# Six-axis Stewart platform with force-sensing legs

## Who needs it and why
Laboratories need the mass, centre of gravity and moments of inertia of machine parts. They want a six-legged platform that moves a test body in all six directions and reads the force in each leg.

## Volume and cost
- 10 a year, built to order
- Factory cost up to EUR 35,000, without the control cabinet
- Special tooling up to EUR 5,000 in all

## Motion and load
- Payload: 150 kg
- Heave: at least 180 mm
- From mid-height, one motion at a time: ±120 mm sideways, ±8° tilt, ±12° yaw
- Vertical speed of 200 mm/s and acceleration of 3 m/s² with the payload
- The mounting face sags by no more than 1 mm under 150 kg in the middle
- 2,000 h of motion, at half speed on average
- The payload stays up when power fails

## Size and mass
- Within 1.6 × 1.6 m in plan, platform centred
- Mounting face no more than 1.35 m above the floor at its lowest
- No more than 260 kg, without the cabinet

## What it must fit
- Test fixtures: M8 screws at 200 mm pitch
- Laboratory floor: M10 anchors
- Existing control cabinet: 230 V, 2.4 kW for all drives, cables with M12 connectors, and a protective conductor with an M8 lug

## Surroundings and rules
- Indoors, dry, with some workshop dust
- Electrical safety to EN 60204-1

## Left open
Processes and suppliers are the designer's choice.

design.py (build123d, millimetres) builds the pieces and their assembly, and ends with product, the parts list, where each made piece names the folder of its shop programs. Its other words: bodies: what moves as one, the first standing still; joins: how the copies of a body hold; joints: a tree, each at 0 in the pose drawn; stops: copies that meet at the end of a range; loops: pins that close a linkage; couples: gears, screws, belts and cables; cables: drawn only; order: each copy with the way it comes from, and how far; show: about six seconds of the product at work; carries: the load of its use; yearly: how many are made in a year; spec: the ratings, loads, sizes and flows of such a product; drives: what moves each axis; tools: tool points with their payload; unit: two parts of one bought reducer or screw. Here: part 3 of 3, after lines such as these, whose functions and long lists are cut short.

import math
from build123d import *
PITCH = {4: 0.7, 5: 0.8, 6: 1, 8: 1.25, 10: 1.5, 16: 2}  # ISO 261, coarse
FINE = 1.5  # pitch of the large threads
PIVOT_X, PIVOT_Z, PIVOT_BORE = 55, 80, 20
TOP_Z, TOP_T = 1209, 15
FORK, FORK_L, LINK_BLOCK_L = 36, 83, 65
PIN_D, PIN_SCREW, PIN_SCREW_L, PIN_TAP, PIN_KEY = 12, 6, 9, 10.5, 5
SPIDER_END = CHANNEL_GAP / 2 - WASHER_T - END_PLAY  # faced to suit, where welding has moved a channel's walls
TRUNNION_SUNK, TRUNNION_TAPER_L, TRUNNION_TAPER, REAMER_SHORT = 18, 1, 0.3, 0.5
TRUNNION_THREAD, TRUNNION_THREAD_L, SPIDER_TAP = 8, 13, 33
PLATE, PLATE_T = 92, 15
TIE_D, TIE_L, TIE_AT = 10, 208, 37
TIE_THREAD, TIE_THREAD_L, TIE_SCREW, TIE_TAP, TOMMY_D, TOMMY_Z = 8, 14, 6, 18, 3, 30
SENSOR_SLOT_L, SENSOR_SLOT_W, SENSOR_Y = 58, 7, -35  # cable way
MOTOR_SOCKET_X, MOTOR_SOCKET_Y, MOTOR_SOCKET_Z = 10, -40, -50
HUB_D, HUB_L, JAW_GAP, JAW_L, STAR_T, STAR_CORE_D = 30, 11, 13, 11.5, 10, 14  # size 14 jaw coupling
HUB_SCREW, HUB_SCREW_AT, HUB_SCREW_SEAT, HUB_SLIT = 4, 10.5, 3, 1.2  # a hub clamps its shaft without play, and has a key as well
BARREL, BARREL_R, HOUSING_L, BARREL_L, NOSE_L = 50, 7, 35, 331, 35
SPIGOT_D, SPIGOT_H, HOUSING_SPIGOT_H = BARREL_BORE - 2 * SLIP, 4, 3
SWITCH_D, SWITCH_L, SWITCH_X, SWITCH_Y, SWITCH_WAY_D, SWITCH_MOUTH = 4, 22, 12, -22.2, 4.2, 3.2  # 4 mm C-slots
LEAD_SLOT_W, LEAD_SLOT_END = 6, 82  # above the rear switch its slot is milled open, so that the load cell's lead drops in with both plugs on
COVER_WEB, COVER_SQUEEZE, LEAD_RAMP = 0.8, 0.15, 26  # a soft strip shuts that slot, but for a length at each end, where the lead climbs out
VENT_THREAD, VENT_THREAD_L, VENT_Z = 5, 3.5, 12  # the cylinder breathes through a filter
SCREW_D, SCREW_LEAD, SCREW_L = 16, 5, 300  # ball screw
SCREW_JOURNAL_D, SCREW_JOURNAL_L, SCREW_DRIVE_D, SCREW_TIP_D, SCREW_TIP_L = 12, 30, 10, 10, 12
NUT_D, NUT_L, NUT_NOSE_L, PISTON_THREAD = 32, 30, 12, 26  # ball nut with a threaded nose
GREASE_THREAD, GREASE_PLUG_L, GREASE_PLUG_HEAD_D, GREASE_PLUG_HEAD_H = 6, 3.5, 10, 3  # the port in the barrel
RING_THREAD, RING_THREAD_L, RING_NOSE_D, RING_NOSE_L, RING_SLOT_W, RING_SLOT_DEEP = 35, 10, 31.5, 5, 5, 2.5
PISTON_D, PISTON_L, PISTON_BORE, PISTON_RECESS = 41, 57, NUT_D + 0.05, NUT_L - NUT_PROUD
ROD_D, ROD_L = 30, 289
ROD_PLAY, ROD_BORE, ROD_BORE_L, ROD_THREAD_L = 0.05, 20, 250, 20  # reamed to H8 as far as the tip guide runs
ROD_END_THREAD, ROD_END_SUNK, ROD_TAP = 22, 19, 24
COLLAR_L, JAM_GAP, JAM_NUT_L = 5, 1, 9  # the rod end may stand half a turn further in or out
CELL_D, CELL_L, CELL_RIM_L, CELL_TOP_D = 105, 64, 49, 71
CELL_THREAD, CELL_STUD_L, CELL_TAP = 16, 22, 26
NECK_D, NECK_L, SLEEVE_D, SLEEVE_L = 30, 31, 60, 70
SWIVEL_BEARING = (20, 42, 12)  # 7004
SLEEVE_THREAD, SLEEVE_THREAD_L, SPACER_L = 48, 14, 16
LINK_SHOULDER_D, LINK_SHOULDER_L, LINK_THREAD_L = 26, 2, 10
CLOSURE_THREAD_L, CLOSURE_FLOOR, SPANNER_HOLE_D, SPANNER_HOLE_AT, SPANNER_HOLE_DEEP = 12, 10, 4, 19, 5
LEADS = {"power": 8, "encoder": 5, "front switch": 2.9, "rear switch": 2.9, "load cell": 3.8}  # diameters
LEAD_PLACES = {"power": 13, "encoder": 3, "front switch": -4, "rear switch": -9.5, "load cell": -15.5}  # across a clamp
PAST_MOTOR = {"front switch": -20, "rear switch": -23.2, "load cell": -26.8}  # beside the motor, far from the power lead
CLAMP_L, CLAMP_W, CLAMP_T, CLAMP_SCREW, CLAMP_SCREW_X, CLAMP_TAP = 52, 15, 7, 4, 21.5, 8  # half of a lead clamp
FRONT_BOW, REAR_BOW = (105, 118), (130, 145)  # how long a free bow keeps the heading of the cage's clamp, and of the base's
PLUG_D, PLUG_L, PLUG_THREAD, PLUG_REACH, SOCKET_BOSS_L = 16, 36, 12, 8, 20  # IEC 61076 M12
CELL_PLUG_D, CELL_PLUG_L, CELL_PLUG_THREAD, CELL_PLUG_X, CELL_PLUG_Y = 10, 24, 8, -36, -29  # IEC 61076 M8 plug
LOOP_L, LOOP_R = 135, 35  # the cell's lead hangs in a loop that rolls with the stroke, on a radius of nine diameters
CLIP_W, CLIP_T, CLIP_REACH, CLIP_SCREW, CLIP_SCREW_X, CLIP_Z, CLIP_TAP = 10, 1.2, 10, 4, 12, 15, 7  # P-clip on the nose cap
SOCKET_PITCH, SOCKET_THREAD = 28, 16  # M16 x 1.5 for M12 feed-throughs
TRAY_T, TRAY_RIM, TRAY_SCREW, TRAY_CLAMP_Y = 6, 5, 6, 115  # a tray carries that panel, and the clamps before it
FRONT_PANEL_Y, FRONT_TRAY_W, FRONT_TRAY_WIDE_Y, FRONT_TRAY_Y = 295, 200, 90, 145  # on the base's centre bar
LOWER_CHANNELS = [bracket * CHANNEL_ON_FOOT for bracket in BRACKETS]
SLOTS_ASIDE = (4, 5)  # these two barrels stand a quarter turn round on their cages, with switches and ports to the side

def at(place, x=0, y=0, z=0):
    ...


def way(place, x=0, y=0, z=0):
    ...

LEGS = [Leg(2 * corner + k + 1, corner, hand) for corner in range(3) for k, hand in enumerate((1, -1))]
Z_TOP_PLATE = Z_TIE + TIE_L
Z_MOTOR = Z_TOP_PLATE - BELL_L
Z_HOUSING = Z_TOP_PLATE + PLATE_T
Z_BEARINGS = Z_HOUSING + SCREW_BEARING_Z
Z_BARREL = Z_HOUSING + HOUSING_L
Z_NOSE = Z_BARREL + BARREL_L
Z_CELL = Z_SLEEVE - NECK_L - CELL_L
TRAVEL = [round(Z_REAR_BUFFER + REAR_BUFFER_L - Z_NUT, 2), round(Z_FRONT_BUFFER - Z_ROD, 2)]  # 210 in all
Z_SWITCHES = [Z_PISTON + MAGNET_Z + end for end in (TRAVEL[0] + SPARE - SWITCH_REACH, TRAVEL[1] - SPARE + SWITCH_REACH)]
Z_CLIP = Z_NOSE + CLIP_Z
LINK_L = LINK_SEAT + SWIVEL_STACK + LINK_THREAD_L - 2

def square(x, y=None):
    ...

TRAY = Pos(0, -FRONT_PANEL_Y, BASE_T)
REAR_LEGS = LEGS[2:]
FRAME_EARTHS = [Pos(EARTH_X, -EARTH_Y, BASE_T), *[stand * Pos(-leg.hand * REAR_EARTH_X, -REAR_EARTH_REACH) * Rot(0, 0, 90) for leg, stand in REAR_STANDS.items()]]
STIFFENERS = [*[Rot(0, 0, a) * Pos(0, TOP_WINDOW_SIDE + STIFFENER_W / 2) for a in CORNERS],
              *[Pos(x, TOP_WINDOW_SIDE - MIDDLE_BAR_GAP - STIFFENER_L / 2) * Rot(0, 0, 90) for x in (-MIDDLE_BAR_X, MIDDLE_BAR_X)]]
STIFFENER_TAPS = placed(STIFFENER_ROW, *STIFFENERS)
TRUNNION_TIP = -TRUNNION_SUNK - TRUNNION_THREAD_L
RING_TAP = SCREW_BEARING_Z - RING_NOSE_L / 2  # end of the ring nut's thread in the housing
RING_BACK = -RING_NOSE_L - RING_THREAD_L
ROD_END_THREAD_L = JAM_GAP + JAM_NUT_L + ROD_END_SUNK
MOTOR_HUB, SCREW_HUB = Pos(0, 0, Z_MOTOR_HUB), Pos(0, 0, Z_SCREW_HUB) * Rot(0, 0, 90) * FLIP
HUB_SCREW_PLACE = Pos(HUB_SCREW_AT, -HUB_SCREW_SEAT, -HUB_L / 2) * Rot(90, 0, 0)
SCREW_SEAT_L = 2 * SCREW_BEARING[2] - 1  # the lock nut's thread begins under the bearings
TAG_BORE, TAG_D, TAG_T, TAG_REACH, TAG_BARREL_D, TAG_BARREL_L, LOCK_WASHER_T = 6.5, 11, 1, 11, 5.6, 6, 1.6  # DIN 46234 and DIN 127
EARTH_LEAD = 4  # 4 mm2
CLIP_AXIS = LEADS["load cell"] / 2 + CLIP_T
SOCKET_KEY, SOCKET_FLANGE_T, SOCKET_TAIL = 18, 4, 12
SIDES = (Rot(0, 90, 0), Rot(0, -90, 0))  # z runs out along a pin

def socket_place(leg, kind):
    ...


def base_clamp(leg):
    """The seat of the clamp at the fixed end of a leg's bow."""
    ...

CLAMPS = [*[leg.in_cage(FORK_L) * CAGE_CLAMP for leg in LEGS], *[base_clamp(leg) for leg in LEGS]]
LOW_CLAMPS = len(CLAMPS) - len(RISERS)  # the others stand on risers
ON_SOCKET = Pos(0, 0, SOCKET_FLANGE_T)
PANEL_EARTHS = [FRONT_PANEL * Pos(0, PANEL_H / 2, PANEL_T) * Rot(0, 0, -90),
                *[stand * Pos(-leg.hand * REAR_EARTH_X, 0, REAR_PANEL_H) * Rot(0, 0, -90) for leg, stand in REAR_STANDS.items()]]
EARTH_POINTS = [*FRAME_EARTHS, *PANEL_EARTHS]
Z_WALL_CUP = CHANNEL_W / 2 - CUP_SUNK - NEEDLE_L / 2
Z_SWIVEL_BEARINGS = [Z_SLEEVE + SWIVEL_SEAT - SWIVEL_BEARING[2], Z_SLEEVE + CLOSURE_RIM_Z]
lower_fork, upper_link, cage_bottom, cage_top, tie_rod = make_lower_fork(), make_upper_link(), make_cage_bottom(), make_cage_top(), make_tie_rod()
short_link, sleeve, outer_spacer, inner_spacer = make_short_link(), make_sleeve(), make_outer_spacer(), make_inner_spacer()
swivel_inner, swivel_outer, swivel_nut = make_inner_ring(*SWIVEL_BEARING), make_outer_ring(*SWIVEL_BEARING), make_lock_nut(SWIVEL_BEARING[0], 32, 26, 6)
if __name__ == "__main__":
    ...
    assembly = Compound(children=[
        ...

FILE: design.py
        *[leg.up(Z_SWIVEL_BEARINGS[1] + SWIVEL_BEARING[2]) * outer_spacer for leg in LEGS],  # Outer spacer
        *[leg.up(Z_SWIVEL_BEARINGS[1] + SWIVEL_BEARING[2]) * inner_spacer for leg in LEGS],  # Inner spacer
        *[leg.up(Z_SWIVEL_BEARINGS[1]) * swivel_nut for leg in LEGS],  # Swivel lock nut
        *[leg.forks[1] * upper_link for leg in LEGS],  # Upper link
    ])


# ---------------------------------------------------------------- the product
def copies(name, number, each=1):
    """The copies of a piece that belong to the leg, joint or bracket of that number."""
    return [f"{name}-{(number - 1) * each + k + 1}" for k in range(each)]


def one(name, number):
    return f"{name}-{number}"


def gather(number, **counts):
    return [copy for name, each in counts.items() for copy in copies(name.replace("_", " "), number, each)]


def made(name, material, finish, *threads):
    entry = {"folder": name.lower().replace(" ", "_"), "material": material, "finish": finish}
    return {name: entry | ({"threads": list(threads)} if threads else {})}


def unit(name, material, finish, grams, *threads, **more):
    return {"bought": name, "material": material, "finish": finish, "grams": grams} | ({"threads": list(threads)} if threads else {}) | more


def male(d, pitch, start, end, x=0, y=0):
    return {"male": True, "d": d, "pitch": pitch, "from": [x, y, start], "to": [x, y, end]}


def female(d, pitch, start, end, x=0, y=0):
    return {"male": False, "d": d, "pitch": pitch, "from": [x, y, start], "to": [x, y, end]}

def put(names, direction=None, travel=40, **more):
    names = [names] if isinstance(names, str) else names
    return {"put": names} | ({"from": direction, "travel": travel} if direction else {}) | more


def built(name, steps, direction, travel):
    """A group that is built aside, and the step that fits it."""
    return [{"group": name, "steps": steps}, put("@" + name, direction, travel)]


def hinge(name, on, moves, place, swing=None):
    return {"name": name, "type": "hinge", "on": on, "moves": moves, "at": place.position, "axis": way(place, z=1)} | ({"range": swing} if swing else {})


def lower_channel(k):
    """The channel of the lower bracket of that number."""
    return "Front channel-1" if k == 1 else f"Rear channel-{k - 1}"


def joint_numbers(leg):
    return 2 * leg.number - 1, 2 * leg.number


def leg_bodies(leg):
    n, (low, high) = leg.number, joint_numbers(leg)
    cross = dict(Spider=1, Trunnion_pin=2, Eye_bearing=1, Eye_washer=2)
    return {
        f"lower spider {n}": gather(low, **cross),
        f"cylinder {n}": gather(low, Cross_pin=1, Pin_screw=1) + gather(
            n, Lower_fork=1, Fork_dowel=1, Fork_screw=1, Cage_bottom=1, Tie_rod=4, Tie_screw=4, Cage_top=1, Coupling_housing=1, Servo_motor=1, Motor_screw=4,
            Power_plug=1, Encoder_plug=1, Bearing_housing=1, Screw_bearing_outer=2, Ring_nut=1, Rear_buffer=1, Front_buffer=1, Barrel=1, Barrel_screw=4, Key_strip=1,
            Limit_switch=2, Breather=1, Grease_plug=1, Slot_cover=1, Lead_clip=1, Clip_screw=1, Lead_clamp=2, Clamp_screw=2, Nose_cap=1, Rod_bush=1, Wiper=1, Nose_screw=4),
        f"rotor {n}": gather(n, Motor_shaft=1, Motor_key=1, Motor_hub=1, Coupling_star=1, Screw_key=1, Screw_hub=1, Hub_screw=2, Screw_bearing_inner=2,
                             Screw_lock_nut=1, Ball_screw=1, Tip_guide=1, Circlip=1),
        f"rod {n}": gather(n, Ball_nut=1, Piston=1, Guide_band=2, Magnet=1, Push_rod=1, Jam_nut=1, Rod_end=1, Load_cell=1, Cell_plug=1, Short_link=1, Sleeve=1,
                           Swivel_bearing_outer=2, Outer_spacer=1),
        f"upper link {n}": gather(high, Cross_pin=1, Pin_screw=1) + gather(n, Upper_link=1, Swivel_bearing_inner=2, Inner_spacer=1, Swivel_lock_nut=1),
        f"upper spider {n}": gather(high, **cross),
    }


def leg_joints(leg):
    # No stop ends a pivot's range: the strokes do, which turn none by more than 25 degrees
    # A channel's wall makes each pin's range shorter on one side.
    n = leg.number
    return [
        hinge(f"lower trunnion {n}", "base", f"lower spider {n}", leg.spiders[0], [-30, 30]),
        hinge(f"lower pin {n}", f"lower spider {n}", f"cylinder {n}", leg.spiders[0] * SIDES[0], [-24, 30]),
        {"name": f"leg {n}", "type": "slide", "on": f"cylinder {n}", "moves": f"rod {n}", "at": leg.up(Z_NOSE).position, "axis": leg.axis, "range": TRAVEL},
        hinge(f"screw {n}", f"cylinder {n}", f"rotor {n}", leg.up(Z_BEARINGS)),
        hinge(f"swivel {n}", f"rod {n}", f"upper link {n}", leg.up(Z_SWIVEL_BEARINGS[0])),
        hinge(f"upper pin {n}", f"upper link {n}", f"upper spider {n}", leg.spiders[1] * SIDES[0], [-27, 35]),
    ]


BEARING_SEATS = {"Screw bearing inner": "Ball screw", "Swivel bearing inner": "Upper link"}
LOCKED = {"Fork screw": "Lower fork", "Ring nut": "Bearing housing", "Screw lock nut": "Ball screw", "Ball nut": "Piston", "Push rod": "Piston",
          "Rod end": "Push rod", "Load cell": "Rod end", "Short link": "Load cell", "Sleeve": "Short link", "Swivel lock nut": "Upper link"}


def leg_joins(leg):
    n, (low, high) = leg.number, joint_numbers(leg)
    upper = (n - 1) // 2 + 1 if leg.hand > 0 else ((n - 1) // 2 - 1) % 3 + 1
    channels = {low: lower_channel((n + 1) // 2), high: one("Upper channel", upper)}
    return [
        *[[cup, channel, "press"] for joint, channel in channels.items() for cup in copies("Wall bearing", joint, 2)],
        *[[one("Eye bearing", joint), one("Spider", joint), "press"] for joint in channels],
        *[[washer, channel, "press"] for joint, channel in channels.items() for washer in copies("End washer", joint, 2)],
        # each eye washer is bonded by its back, so that its lining runs on the fork's steel
        *[[washer, one("Spider", joint), "glue"] for joint in channels for washer in copies("Eye washer", joint, 2)],
        # the outer rings slide into H7 bores, and are clamped by the ring nut or the short link
        *[[race, one(seat, n), "press"] for name, seat in BEARING_SEATS.items() for race in copies(name, n, 2)],
        *[[one(name, n), one(other, n), "glue"] for name, other in LOCKED.items()],
        *[[pin, one("Spider", joint), "glue"] for joint in channels for pin in copies("Trunnion pin", joint, 2)],
        *[[one("Pin screw", joint), one("Cross pin", joint), "glue"] for joint in channels],
        *[[one(hub, n), one(shaft, n), "clamp"] for hub, shaft in (("Motor hub", "Motor shaft"), ("Screw hub", "Ball screw"))],
        *[[rod, other, "glue"] for rod, screw in zip(copies("Tie rod", n, 4), copies("Tie screw", n, 4)) for other in (screw, one("Cage top", n))],
        [one("Fork dowel", n), one("Lower fork", n), "press"],
        [one("Rod bush", n), one("Nose cap", n), "press"],
        [one("Wiper", n), one("Nose cap", n), "press"],
        [one("Rear buffer", n), one("Bearing housing", n), "glue"],
        [one("Front buffer", n), one("Nose cap", n), "glue"],
        [one("Slot cover", n), one("Barrel", n), "press"],
        *[[switch, one("Barrel", n), "clamp"] for switch in copies("Limit switch", n, 2)],
    ]


def spider_steps(leg, end):
    """Builds a spider and pins it into its fork."""
    joint, place, fork = joint_numbers(leg)[end], leg.spiders[end], leg.forks[end]
    pin = way(place, x=1)
    steps = [put(one("Spider", joint)), put(one("Eye bearing", joint), pin, 20), *[put(washer, pin * sign, 10) for sign, washer in zip((1, -1), copies("Eye washer", joint, 2))]]
    return [*built(f"spider {joint}", steps, way(fork, z=-1), 50), put(one("Cross pin", joint), way(fork, x=1), 45), put(one("Pin screw", joint), way(fork, x=-1), 20)]


def clamp_steps(k):
    """The leads are laid between the halves."""
    outward = way(CLAMPS[k - 1], z=1)
    halves = [put(half, outward, 12) for half in copies("Lead clamp", k, 2)]
    if k > LOW_CLAMPS:
        return [put(one("Clamp riser", k - LOW_CLAMPS), outward, 12), *halves, put(copies("Riser screw", k - LOW_CLAMPS, 2), outward, 35)]
    return [*halves, put(copies("Clamp screw", k, 2), outward, 25)]


def leg_steps(leg):
    n, up, down, under = leg.number, leg.axis, -leg.axis, way(leg.barrel, y=-1)

    def c(name, each=1):
        return copies(name, n, each)

    def bearings(name):
        return [list(pair) for pair in zip(c(name + " outer", 2), c(name + " inner", 2))]

    def hub_steps(name, hub, screw):
        place = leg.barrel * hub
        return [put(c(name + " key"), way(place, x=-1), 8), put(c(name + " hub"), way(place, z=1), 15), put(screw, way(place, y=-1), 25)]

    return [
        put(c("Bearing housing")),
        *[put(pair, down, 50) for pair in bearings("Screw bearing")],
        put(c("Rear buffer"), up, 10),
        put(c("Ball screw") + c("Ball nut"), up, 100),
        put(c("Screw lock nut"), down, 50),
        put(c("Ring nut"), down, 50),
        *hub_steps("Screw", SCREW_HUB, c("Hub screw", 2)[1]),
        put(c("Tip guide"), up, 15),
        put(c("Circlip"), up, 10),
        *built(f"piston {n}", [put(c("Piston")), put(c("Guide band", 2) + c("Magnet"), in_place="wound"), put(c("Push rod"), up, 35)], up, 270),
        put(c("Key strip"), -under, 15),
        put(c("Barrel"), up, 420),
        put(c("Grease plug") + c("Breather"), under, 10),
        put(c("Cage top"), down, 35),
        put(c("Barrel screw", 4), down, 90),
        *built(f"nose {n}", [put(c("Nose cap")), put(c("Rod bush"), up, 40), put(c("Wiper"), up, 10), put(c("Front buffer"), down, 10)], up, 120),
        put(c("Nose screw", 4), up, 65),
        *[put(switch, path=[up * (Z_NOSE - SWITCH_L / 2 - 1 - z), under * 10]) for switch, z in zip(c("Limit switch", 2), Z_SWITCHES)],
        put(c("Coupling star"), down, 15),
        put(c("Coupling housing"), down, 30),
        *built(f"motor {n}", [put(c("Servo motor") + c("Motor shaft")), *hub_steps("Motor", MOTOR_HUB, c("Hub screw", 2)[0])], down, 50),
        put(c("Motor screw", 4), down, 205),
        put(c("Power plug") + c("Encoder plug"), down, 12),
        put(c("Tie rod", 4), down, 20),
        *built(f"lower fork {n}", [put(c("Lower fork")), put(c("Fork dowel"), up, 12), put(c("Cage bottom"), up, 12), put(c("Fork screw"), up, 35)], down, 10),
        put(c("Tie screw", 4), down, 35),
        *built(f"cell {n}", [put(c("Load cell")), put(c("Rod end"), down, 30), put(c("Jam nut"), down, 35)], up, 30),
        put(c("Cell plug"), down, 12),
        put(c("Slot cover"), under, 10),
        put(c("Lead clip"), under, 10),
        put(c("Clip screw"), under, 15),
        *clamp_steps(n),
        *built(f"swivel {n}", [put(c("Upper link")), put(c("Sleeve"), down, 60), put(bearings("Swivel bearing")[0], down, 70), put(c("Inner spacer") + c("Outer spacer"), down, 60),
                               put(bearings("Swivel bearing")[1], down, 40), put(c("Swivel lock nut"), down, 30), put(c("Short link"), down, 30)], up, 30),
        *spider_steps(leg, 0),
        *spider_steps(leg, 1),
    ]


def onto_walls(legs, end, name, travel, side=1):
    """Steps that bring pieces to both walls of a channel: from outside, or with side -1 from inside."""
    return [put(copies(name, joint_numbers(leg)[end], 2)[k], way(leg.spiders[end], z=sign * side), travel) for leg in legs for k, sign in enumerate((1, -1))]


def wall_steps(legs, end):
    """The needle cups go in first, to the mandrel's depth; each end washer is then drawn in from inside, until its flange lies on the wall."""
    return onto_walls(legs, end, "Wall bearing", 25) + onto_walls(legs, end, "End washer", 10, side=-1)


UP, DOWN = Vector(0, 0, 1), Vector(0, 0, -1)
BARS, BAR_SCREWS = copies("Stiffener", 1, len(STIFFENERS)), copies("Stiffener screw", 1, len(STIFFENER_TAPS))
CONNECTORS = ("Power", "Encoder", "Switch", "Cell")


def socket_step(legs):
    return put([one(kind + " socket", leg.number) for leg in legs for kind in CONNECTORS], way(socket_place(legs[0], "power"), z=1), 25)


def panel_steps():
    tray = [put("Front tray-1"), put("Socket panel-1", UP, 10), put(copies("Panel screw", 1, 2), DOWN, 20), socket_step(LEGS[:2])]
    steps = [*built("tray", tray, UP, 15), put(copies("Tray screw", 1, 2), UP, 25)]
    for k, leg in enumerate(REAR_LEGS, 1):
        steps += [*built(f"panel {k}", [put(one("Rear panel", k)), socket_step([leg])], UP, 15), put(copies("Rear panel screw", k, 2), UP, 45)]
    return steps


def earth_steps():
    """The first nut locks the stud on the frame; the supply's tag goes between the washers, under the second."""
    on_stud = ["Earth stud-1", "Stud nut-1", *copies("Stud washer", 1, 2), "Stud nut-2"]
    return [*[put(copy, UP, 25) for copy in on_stud],
            *[put(one("Earth " + name, k), way(point, z=1), 15) for k, point in enumerate(EARTH_POINTS, 1) for name in ("tag", "washer", "screw")]]


def standing_steps(leg):
    """Stands a leg in its channel, clamps its leads and plugs them in."""
    n = leg.number
    return [*built(f"leg {n}", leg_steps(leg), way(leg.channel, z=1), 80), *onto_walls([leg], 0, "Trunnion pin", 60), *clamp_steps(n + 6),
            put([one(kind + " base plug", n) for kind in CONNECTORS], path=[way(socket_place(leg, "power"), z=1) * 12, UP * 30])]


def bracket_steps(k):
    weldment = [put(one("Foot", k)), put(copies("Rib", k, 2), UP, 10), put(lower_channel(k), way(LOWER_CHANNELS[k - 1], z=1), 10)]
    steps = [*weldment, *wall_steps(LEGS[2 * k - 2:2 * k], 0)]
    return [put(copies("Dowel", k, 2), UP, 12), *built(f"bracket {k}", steps, UP, 15), put(copies("Bracket screw", k, 4), UP, 30)]


def top_steps():
    steps = [put("Top plate-1"), put(BARS, DOWN, 10), put(BAR_SCREWS, DOWN, 45)]
    for k in (1, 2, 3):
        steps += [put(copies("Dowel", k + 3, 2), DOWN, 12), put(one("Upper channel", k), DOWN, 15), put(copies("Bracket screw", k + 3, 4), DOWN, 30)]
    return steps + wall_steps(LEGS, 1)


def bow(start, end, near, far):
    """The middle of a lead between two places, which it passes toward their -y; near and far: how long it keeps the heading of each."""
    curve = Bezier(start.position, at(start, y=-near), at(end, y=far), end.position)
    heading = curve % 0.5
    return Location(Plane(curve @ 0.5, x_dir=heading.cross(way(start, x=1) + way(end, x=1)).cross(heading), z_dir=heading))


def lead_to_socket(leg, lead):
    """Through the clamp on the cage, in a free bow out of the channel's end to the clamp on the base, and on to its plug.
    With the six strokes at their limit switches, in any mix, no bow touches a channel or bends tighter than 65 mm, eight diameters of the power lead."""
    x = LEAD_PLACES[lead]
    moving, fixed = [[clamp * Pos(0, y, CLAMP_T) for y in (CLAMP_W / 2, -CLAMP_W / 2)] for clamp in (CLAMPS[leg.number - 1], base_clamp(leg))]
    shared = {"front switch": -LEADS[lead] / 2, "rear switch": LEADS[lead] / 2}
    plug = socket_place(leg, "switch" if lead in shared else lead) * ON_SOCKET * Pos(shared.get(lead, 0), 0, PLUG_L) * Rot(90, 0, 0) * Rot(0, 180, 0)
    middle = bow(moving[1], fixed[0], *(REAR_BOW if leg in REAR_LEGS else FRONT_BOW))
    return [*[[f"cylinder {leg.number}", at(end, x), way(end, y=-1)] for end in moving], ["base", at(middle, x), way(middle, z=1)],
            *[["base", at(end, x), way(end, y=-1)] for end in fixed], ["base", plug.position, way(plug, y=-1)]]


def leg_cables(leg):
    """Five leads run down the underside of the leg, and round its lower pivot."""
    down, across = -leg.axis, way(leg.barrel, x=1)

    def on_leg(z, x, y, heading=down, body="cylinder"):
        return [f"{body} {leg.number}", leg.up(z, x, y).position, heading]

    def on_cage(z, x, y):
        return [f"cylinder {leg.number}", leg.in_cage(z, x, y).position, down]

    def past_motor(lead, before):
        """Carries a lead on from the barrel; from a barrel's side it swings round the housing's corner."""
        x = PAST_MOTOR[lead]
        after = [on_cage(Z_HOUSING + 3, x, SENSOR_Y), on_cage(Z_TOP_PLATE - 3, x, SENSOR_Y), on_cage(plug_end, x, MOTOR_SOCKET_Y)]
        (body, start, _), end = before[-1], after[0][1]
        corner = [body, (start + end) / 2 + way(leg.barrel, y=-1) * BARREL_R, (end - start).normalized()]
        return before + ([corner] if leg.number in SLOTS_ASIDE else []) + after

    def from_switch(lead, z, x):
        return past_motor(lead, [on_leg(z - SWITCH_L / 2, x, SWITCH_Y), on_leg(Z_BARREL + 50, x, SWITCH_Y), on_leg(Z_BARREL + 25, x, SWITCH_Y - 9)])

    plug_end, low, clip_x, y = Z_MOTOR + MOTOR_SOCKET_Z - PLUG_L, Z_CLIP - LOOP_L, CLIP_SCREW_X + CLIP_REACH, -BARREL / 2 - CLIP_AXIS
    middle, over, turn, leaves = (CELL_PLUG_X + clip_x) / 2, Z_CLIP + CLIP_W / 2, (clip_x + SWITCH_X) / 2, Z_BARREL + LEAD_SLOT_END
    # The cell's lead rolls in its loop, turns over above the clip, and lies under the slot's cover down to the rear switch
    loop = [on_leg(Z_CELL - CELL_PLUG_L, CELL_PLUG_X, CELL_PLUG_Y, body="rod"), on_leg(low, middle - LOOP_R, y), on_leg(low - LOOP_R, middle, y, across),
            on_leg(low, middle + LOOP_R, y, leg.axis), on_leg(over - CLIP_W, clip_x, y, leg.axis), on_leg(over, clip_x, y, leg.axis),
            on_leg(over + turn, clip_x - turn, y, -across), on_leg(over, -SWITCH_X, y), on_leg(Z_NOSE + 5, -SWITCH_X, y), on_leg(Z_NOSE - LEAD_RAMP, -SWITCH_X, SWITCH_Y),
            on_leg(leaves + LEAD_RAMP, -SWITCH_X, SWITCH_Y), on_leg(leaves - 5, -SWITCH_X, y)]
    starts = {
        "power": [on_cage(plug_end, MOTOR_SOCKET_X, MOTOR_SOCKET_Y)],
        "encoder": [on_cage(plug_end, -MOTOR_SOCKET_X, MOTOR_SOCKET_Y)],
        "load cell": past_motor("load cell", loop),
        "rear switch": from_switch("rear switch", Z_SWITCHES[0], -SWITCH_X),
        "front switch": from_switch("front switch", Z_SWITCHES[1], SWITCH_X),
    }
    return [{"d": LEADS[lead], "finish": LEAD_GREY + " rubber", "through": start + lead_to_socket(leg, lead)} for lead, start in starts.items()]


def earth_leads():
    """From the frame to each panel; the front one runs along its tray."""
    crimp = Pos(TAG_REACH - 1 + TAG_BARREL_L, 0, TAG_BARREL_D / 2)
    on_tray = [["base", at(TRAY, 0, -y, TRAY_T + EARTH_LEAD / 2), way(TRAY, y=1)] for y in (FRONT_TRAY_Y + 15, 15)]
    return [{"d": EARTH_LEAD, "finish": "#9bb52c rubber",
             "through": [["base", (frame * crimp).position, way(frame, x=1)], *([] if k else on_tray), ["base", (panel * crimp).position, way(panel, x=-1)]]}
            for k, (frame, panel) in enumerate(zip(FRAME_EARTHS, PANEL_EARTHS))]


def pose(seconds, x=0, y=0, z=80, roll=0, pitch=0, yaw=0):
    """The six strokes that shift and turn the platform so far; z = 80 is half stroke."""
    centre = Pos(0, 0, TOP_Z - PIVOT_Z)
    move = Pos(x, y, z) * centre * Rot(roll, pitch, yaw) * centre.inverse()
    return {"move": {f"leg {leg.number}": round((at(move, *leg.head) - leg.foot).length - leg.length, 1) for leg in LEGS}, "seconds": seconds}


ALUMINIUM, EXTRUDED, C45, CRMO, CASE_STEEL = "aluminium 6061-T6", "aluminium 6063-T6", "steel C45", "alloy steel 42CrMo4", "case-hardening steel 16MnCr5"
LEAD_GREY = "#8f999f"  # RAL 7001, of the leads and of their plugs and clamps
GREY, BLUE, GOLD, STEEL = "#8f8682 paint", "#5b93ac paint", "#cf9a38 paint", "bright steel"
MOTOR_NAME = "AC servo motor 60 mm, 230 V 400 W, 1.27 N m, 3.8 N m peak, 3000 rpm, with 24 V brake of 1.5 N m and 23-bit absolute encoder"
SCREW_NAME = "ball screw and nut 16 x 5, thread 300 long, ends to drawing, nut with M26 x 1.5 nose, flats and grease hole, 7.6 kN dynamic, 10.5 kN static"
BEARING_7602012 = "angular contact ball bearing for screw drives 7602012 2RS, 12 x 32 x 10, 60 degrees, 12 kN dynamic, 20 kN static, matched in pairs"
BEARING_7004 = "angular contact ball bearing 7004 2RS, 20 x 42 x 12, matched in pairs"
HUB_THREAD = {"male": False, "d": HUB_SCREW, "pitch": PITCH[HUB_SCREW], "from": at(HUB_SCREW_PLACE, z=-HUB_SCREW_SEAT - HUB_SLIT / 2), "to": at(HUB_SCREW_PLACE, z=-HUB_D / 2 + 1)}
PLUG_MALE, PLUG_FEMALE = male(PLUG_THREAD, 1, 0, -PLUG_REACH), female(PLUG_THREAD, 1, 0, PLUG_REACH + 1)
# A feed-through's outer end, a male M12 x 1, takes the cabinet's cable, which is no part of the machine
SOCKET_THREADS = [male(SOCKET_THREAD, FINE, 0, -SOCKET_TAIL), female(PLUG_THREAD, 1, SOCKET_FLANGE_T, SOCKET_FLANGE_T - PLUG_REACH - 1)]
CODINGS = {"Power": "M12 M, 6 pins, keyed, shielded, 630 V, 8 A", "Encoder": "M12 A, 12 pins, keyed, shielded, 30 V, 1.5 A",
           "Switch": "M12 A, 4 pins, keyed, 30 V, 4 A", "Cell": "M12 A, 8 pins, keyed, shielded, 30 V, 2 A"}

product = {
    "name": "Six-axis Stewart platform with force-sensing legs",
    "yearly": 10,
    "pieces": {
        **made("Base plate", "mild steel S235", GREY),
        **made("Foot", ALUMINIUM, GREY),
        **made("Rib", ALUMINIUM, GREY),
        **made("Front channel", ALUMINIUM, GREY),
        **made("Rear channel", ALUMINIUM, GREY),
        **made("Front tray", ALUMINIUM, GREY),
        **made("Socket panel", ALUMINIUM, GREY),
        **made("Rear panel", ALUMINIUM, GREY),
        **made("Lead clamp", "PA12", LEAD_GREY + " plastic"),
        **made("Clamp riser", "PA12", LEAD_GREY + " plastic"),
        **made("Top plate", ALUMINIUM, GREY),
        **made("Upper channel", ALUMINIUM, GREY),
        **made("Stiffener", EXTRUDED, GREY),
        **made("Spider", CRMO, GREY, *[female(TRUNNION_THREAD, PITCH[TRUNNION_THREAD], s * (SPIDER_END - TRUNNION_SUNK), s * (SPIDER_END - SPIDER_TAP)) for s in (1, -1)]),
        **made("Trunnion pin", CASE_STEEL, STEEL, male(TRUNNION_THREAD, PITCH[TRUNNION_THREAD], -TRUNNION_SUNK, TRUNNION_TIP)),
        **made("End washer", "phosphor bronze", "bronze"),
        **made("Cross pin", CASE_STEEL, STEEL, female(PIN_SCREW, PITCH[PIN_SCREW], -FORK, PIN_TAP - FORK)),
        **made("Pin screw", C45, STEEL, male(PIN_SCREW, PITCH[PIN_SCREW], 0, -PIN_SCREW_L)),
        **made("Lower fork", C45, BLUE),
        **made("Cage bottom", ALUMINIUM, BLUE),
        **made("Tie rod", C45, BLUE, male(TIE_THREAD, PITCH[TIE_THREAD], TIE_L, TIE_L + TIE_THREAD_L)),
        **made("Cage top", ALUMINIUM, BLUE, *[female(TIE_THREAD, PITCH[TIE_THREAD], 0, PLATE_T, x, y) for x, y in square(TIE_AT)]),
        **made("Coupling housing", ALUMINIUM, BLUE),
        **made("Bearing housing", ALUMINIUM, BLUE, female(RING_THREAD, FINE, -HOUSING_SPIGOT_H, RING_TAP)),
        **made("Ring nut", C45, "blackened steel", male(RING_THREAD, FINE, -RING_NOSE_L, RING_BACK)),
        **made("Barrel", EXTRUDED, BLUE),
        **made("Key strip", C45, STEEL),
        **made("Nose cap", ALUMINIUM, BLUE),
        **made("Rear buffer", "TPU", "#9c4a32 plastic"),
        **made("Front buffer", "TPU", "#9c4a32 plastic"),
        **made("Piston", ALUMINIUM, "grey anodised aluminium", female(PISTON_THREAD, FINE, PISTON_RECESS, PISTON_L)),
        **made("Push rod", C45, "chrome", male(PISTON_THREAD, FINE, 0, -ROD_THREAD_L), female(ROD_END_THREAD, FINE, ROD_L, ROD_L - ROD_TAP)),
        **made("Rod end", C45, "nickel", male(ROD_END_THREAD, FINE, 0, -ROD_END_THREAD_L), male(CELL_THREAD, PITCH[CELL_THREAD], COLLAR_L, COLLAR_L + CELL_STUD_L)),
        **made("Jam nut", C45, "nickel", female(ROD_END_THREAD, FINE, 0, JAM_NUT_L)),
        **made("Tip guide", "acetal (POM)", "white plastic"),
        **made("Short link", C45, "nickel", male(SLEEVE_THREAD, FINE, 0, CLOSURE_THREAD_L), male(CELL_THREAD, PITCH[CELL_THREAD], -NECK_L, -NECK_L - CELL_STUD_L)),
        **made("Sleeve", "aluminium 7075-T6", "aluminium", female(SLEEVE_THREAD, FINE, 0, SLEEVE_THREAD_L)),
        **made("Outer spacer", C45, STEEL),
        **made("Inner spacer", C45, STEEL),
        **made("Upper link", CRMO, GOLD, male(SWIVEL_BEARING[0], 1, LINK_L - LINK_THREAD_L, LINK_L)),
        "Servo motor": unit(MOTOR_NAME, "aluminium", BLUE, 1650, *[
            male(PLUG_THREAD, 1, MOTOR_SOCKET_Z, MOTOR_SOCKET_Z - PLUG_REACH, x, MOTOR_SOCKET_Y) for x in (-MOTOR_SOCKET_X, MOTOR_SOCKET_X)]),
        "Motor shaft": unit(MOTOR_NAME, "steel", STEEL, 72),
        "Motor hub": unit("jaw coupling clamp hub, size 14, slit, bore 14 with keyway", "aluminium", "aluminium", 18, HUB_THREAD),
        "Screw hub": unit("jaw coupling clamp hub, size 14, slit, bore 10 with keyway", "aluminium", "aluminium", 20, HUB_THREAD),
        "Motor key": unit("parallel key DIN6885 A 5 x 5 x 20", C45, STEEL, 3.7),
        "Screw key": unit("parallel key DIN6885 A 3 x 3 x 10", C45, STEEL, 0.7),
        "Coupling star": unit("jaw coupling star, size 14, 98 Shore A, 12.5 N m", "TPU", "red plastic", 5),
        "Ball screw": unit(SCREW_NAME, "bearing steel", STEEL, 480, male(SCREW_D, SCREW_LEAD, 0, SCREW_L), male(SCREW_JOURNAL_D, 1, -SCREW_SEAT_L, -SCREW_JOURNAL_L)),
        "Ball nut": unit(SCREW_NAME, "bearing steel", "grey steel", 160, female(SCREW_D, SCREW_LEAD, 0, NUT_L + NUT_NOSE_L), male(PISTON_THREAD, FINE, NUT_L, NUT_L + NUT_NOSE_L)),
        "Screw bearing outer": unit(BEARING_7602012, "bearing steel", STEEL, 28),
        "Screw bearing inner": unit(BEARING_7602012, "bearing steel", STEEL, 12),
        "Swivel bearing outer": unit(BEARING_7004, "bearing steel", STEEL, 44),
        "Swivel bearing inner": unit(BEARING_7004, "bearing steel", STEEL, 24),
        "Screw lock nut": unit("bearing lock nut KM1, M12 x 1", "steel", "blackened steel", 7, female(SCREW_JOURNAL_D, 1, 0, -4)),
        "Swivel lock nut": unit("bearing lock nut KM4, M20 x 1", "steel", "blackened steel", 19, female(SWIVEL_BEARING[0], 1, 0, -6)),
        "Wall bearing": unit("sealed drawn cup needle bearing HK1414 RS, 14 x 20 x 14", "bearing steel", STEEL, 12),
        "Eye bearing": unit("sealed drawn cup needle bearing HK1214 2RS, 12 x 16 x 14", "bearing steel", STEEL, 8),
        "Eye washer": unit("PTFE-lined bronze thrust washer 12 x 24 x 1.5", "bronze", "bronze", 4),
        "Rod bush": unit("wrapped composite bush 30 x 34 x 25", "mild steel strip with sintered bronze and PTFE lining", "tin-plated steel", 38),
        "Wiper": unit("rod wiper 30 x 40 x 5/8, steel case", "rubber NBR", "black rubber", 9),
        "Breather": unit("breather plug M5 with sintered bronze filter", "brass", "brass", 2, male(VENT_THREAD, PITCH[VENT_THREAD], 0, -VENT_THREAD_L)),
        "Grease plug": unit("blanking plug M6 with sealing ring", "brass", "nickel", 2.5, male(GREASE_THREAD, PITCH[GREASE_THREAD], 0, -GREASE_PLUG_L)),
        "Earth tag": unit("crimp ring terminal M6, 2.5-6 mm2, DIN 46234", "copper", "tin-plated copper", 1.5),
        "Earth washer": unit("spring lock washer M6, DIN 127 B, 6.1 x 11.8 x 1.6", "spring steel", "zinc steel", 0.8),
        "Guide band": unit("PTFE piston guide band 5.6 x 2, cut to length", "PTFE", "#d8cf9a plastic", 3, flexible=True),
        "Circlip": unit("shaft circlip DIN 471 10 x 1, groove 9.6 x 1.1", "spring steel", "blackened spring steel", 0.4, flexible=True),
        "Limit switch": unit("magnetic cylinder switch for a 4 mm C-slot, 24 V 0.1 A, with clamp screw and lead", "PA6", "black plastic", 2),
        "Magnet": unit("split piston magnet ring 40 x 34 x 8, rubber-bonded ferrite, poled axially, 0.24 T", "rubber NBR", "dark grey rubber", 9),
        "Slot cover": unit("soft cover strip for a 6 mm slot, U section, cut to length", "TPE", "#5b93ac rubber", 2),
        "Lead clip": unit("nylon P-clip 3.5 mm, 10 wide, M4", "PA6", "grey plastic", 0.5, flexible=True),
        "Load cell": unit("pancake load cell with base, 5 kN, 105 x 64, M16 x 2, 350 ohm bridge 10 V", "aluminium", "aluminium", 1400,
                          female(CELL_THREAD, PITCH[CELL_THREAD], 0, CELL_TAP), female(CELL_THREAD, PITCH[CELL_THREAD], CELL_L, CELL_L - CELL_TAP),
                          female(CELL_PLUG_THREAD, 1, 0, PLUG_REACH + 1, CELL_PLUG_X, CELL_PLUG_Y)),
        **{f"{kind} plug": unit(f"moulded cable plug, female, {CODINGS[kind]}", "PA6", LEAD_GREY + " plastic", 14, PLUG_FEMALE) for kind in ("Power", "Encoder")},
        "Cell plug": unit("moulded cable plug M8 A, 6 pins, keyed, shielded, 30 V, 1.5 A", "PA6", "grey plastic", 5, male(CELL_PLUG_THREAD, 1, 0, -PLUG_REACH)),
        **{f"{kind} base plug": unit(f"{'two-lead screw-terminal' if kind == 'Switch' else 'moulded'} cable plug, male, {coding}", "PA6", LEAD_GREY + " plastic", 14, PLUG_MALE)
           for kind, coding in CODINGS.items()},
        **{f"{kind} socket": unit(f"panel feed-through connector M16 x 1.5, male to female, IP67, {coding}", "brass", "nickel", 24, *SOCKET_THREADS) for kind, coding in CODINGS.items()},
        "Dowel": {"bought": "ISO2338 6x16"},
        "Fork dowel": {"bought": "ISO2338 5x16"},
        "Bracket screw": {"bought": "ISO4762 M6x20"},
        "Tray screw": {"bought": "ISO4762 M6x20"},
        "Earth screw": {"bought": "ISO4762 M6x12"},
        "Earth stud": {"bought": "ROD M8x40"},
        "Stud nut": {"bought": "ISO4032 M8"},
        "Stud washer": {"bought": "ISO7089 M8"},
        "Stiffener screw": {"bought": "ISO4762 M5x30"},
        "Motor screw": {"bought": "ISO4762 M4x70"},
        "Barrel screw": {"bought": "ISO4762 M5x65"},
        "Nose screw": {"bought": "ISO4762 M5x40"},
        "Panel screw": {"bought": "ISO10642 M5x16"},
        "Rear panel screw": {"bought": "ISO4762 M5x40"},
        "Tie screw": {"bought": "ISO10642 M6x30"},
        "Fork screw": {"bought": "ISO10642 M10x30"},
        "Hub screw": {"bought": "ISO4762 M4x12"},
        "Clamp screw": {"bought": "ISO4762 M4x20"},
        "Riser screw": {"bought": "ISO4762 M4x30"},
        "Clip screw": {"bought": "ISO4762 M4x8"},
    },

    "bodies": {
        "base": ["Base plate-1"],
        "platform": ["Top plate-1", *copies("Upper channel", 1, 3), *copies("Bracket screw", 2, 12), *copies("Dowel", 2, 6), *BARS, *BAR_SCREWS,
                     *[copy for leg in LEGS for copy in gather(joint_numbers(leg)[1], Wall_bearing=2, End_washer=2)]],
        **{name: members for leg in LEGS for name, members in leg_bodies(leg).items()},
    },
    "joins": [
        # Pivot seats and dowel seats are cut after welding. The TIG fillets run only along the ribs' outer 80 mm, where the torch reaches
        *[[rib, other, "weld"] for k in (1, 2, 3) for rib in copies("Rib", k, 2) for other in (one("Foot", k), lower_channel(k))],
        # Epoxy, on bare metal, takes the shear between plate and bars (0.6 MPa), so that they bend as one
        *[[bar, "Top plate-1", "glue"] for bar in BARS],
        *[[dowel, "Base plate-1", "press"] for dowel in copies("Dowel", 1, 6)],
        *[[dowel, "Top plate-1", "press"] for dowel in copies("Dowel", 2, 6)],
        *[join for leg in LEGS for join in leg_joins(leg)],
    ],
    "joints": [*[joint for leg in LEGS for joint in leg_joints(leg)], hinge("upper trunnion 1", "upper spider 1", "platform", LEGS[0].spiders[1], [-35, 35])],
    # The other five upper spiders hinge on the platform just as the first does; each closes its loop at its two trunnion pins
    "loops": [{"between": [f"upper spider {leg.number}", "platform"], "at": at(leg.spiders[1], z=z), "axis": way(leg.spiders[1], z=1)}
              for leg in LEGS[1:] for z in (Z_WALL_CUP, -Z_WALL_CUP)],
    "stops": [{"joint": f"leg {leg.number}", "at": end, "between": [one(name, leg.number) for name in pair]}
              for leg in LEGS for end, pair in zip(TRAVEL, (("Ball nut", "Rear buffer"), ("Piston", "Front buffer")))],
    "couples": [{"follows": f"screw {n}", "drive": f"leg {n}", "ratio": -360 / SCREW_LEAD, "between": [one("Ball screw", n), one("Ball nut", n)], "unit": True} for n in range(1, 7)],
    # 1.27 N m on a lead of 5 mm gives 1.44 kN at 90%, and 3000 rpm gives 250 mm/s; the brake holds 1.9 kN.
    "drives": [{"joint": f"leg {n}", "by": [one("Servo motor", n), one("Motor shaft", n)], "rated": 1300, "peak": 3900, "speed": 250, "brake": True} for n in range(1, 7)],
    "tools": [{"on": "Top plate-1", "at": [0, 0, TOP_Z + TOP_T], "payload_kg": 150}],
    # The controller, the six drives and the stop circuit stand in a cabinet, behind an isolator, a 16 A breaker and a residual-current device.
    # Each leg has four sealed feed-throughs by its bracket. Its leads have plugs, so that the machine has no open terminal, and every live end is shrouded.
    # Motor rail: 230 V three-phase from the leg's servo drive, 2.8 A rated, limited to 7.6 A for the peak of 3.9 kN; the drive trips on overload and heat.
    # Brake rail: 24 V, 0.3 A from the drive's brake output; two more cores of the 8 mm lead, 0.25 mm2.
    # Encoder: 5 V, 0.1 A from the drive's feedback port; 5 mm shielded lead, 12-pin socket.
    # Load cell: 10 V, 30 mA from a bridge input of the controller; 3.8 mm shielded lead of six cores, two of them for sense, 8-pin socket.
    # Limit switches: 24 V, 10 mA each to the drive's limit inputs; 2.9 mm three-core leads, which share the 4-pin socket.
    # Earth: the cabinet's fixed protective conductor, 10 mm2, ends on the frame's M8 stud, and stays on when any plug is pulled.
    # Each of the five panels has its own 4 mm2 lead to the frame; the paint is masked under every tag and under the stud's nut.
    # Each power socket's earth pin is bonded to its shell, its panel and its motor.
    # The cabinet's two-channel emergency stop, and the gate of the fence round the machine, take the torque off all six drives and drop the brakes.
    "cables": [*[cable for leg in LEGS for cable in leg_cables(leg)], *earth_leads()],
    # The legs are propped; the top frame hangs on a hoist while each in turn is swung into its channel and pinned
    "order": [
        put("Base plate-1"),
        *[step for k in (1, 2, 3) for step in bracket_steps(k)],
        *panel_steps(),
        *earth_steps(),
        *[step for leg in LEGS for step in standing_steps(leg)],
        *built("top frame", top_steps(), UP, 80),
        *onto_walls(LEGS, 1, "Trunnion pin", 60),
    ],
    "show": [pose(0.6), pose(0.6, x=140), pose(0.7, y=140), pose(0.7, x=-140), pose(0.7, roll=9), pose(0.7, pitch=9), pose(0.7, yaw=15), pose(0.7, z=185), pose(0.9, z=0)],
    "carries": [{"on": ["Top plate-1"], "newtons": 1500}],
    "spec": {"grams": 200000, "volts": 230, "watts": 2400},
}
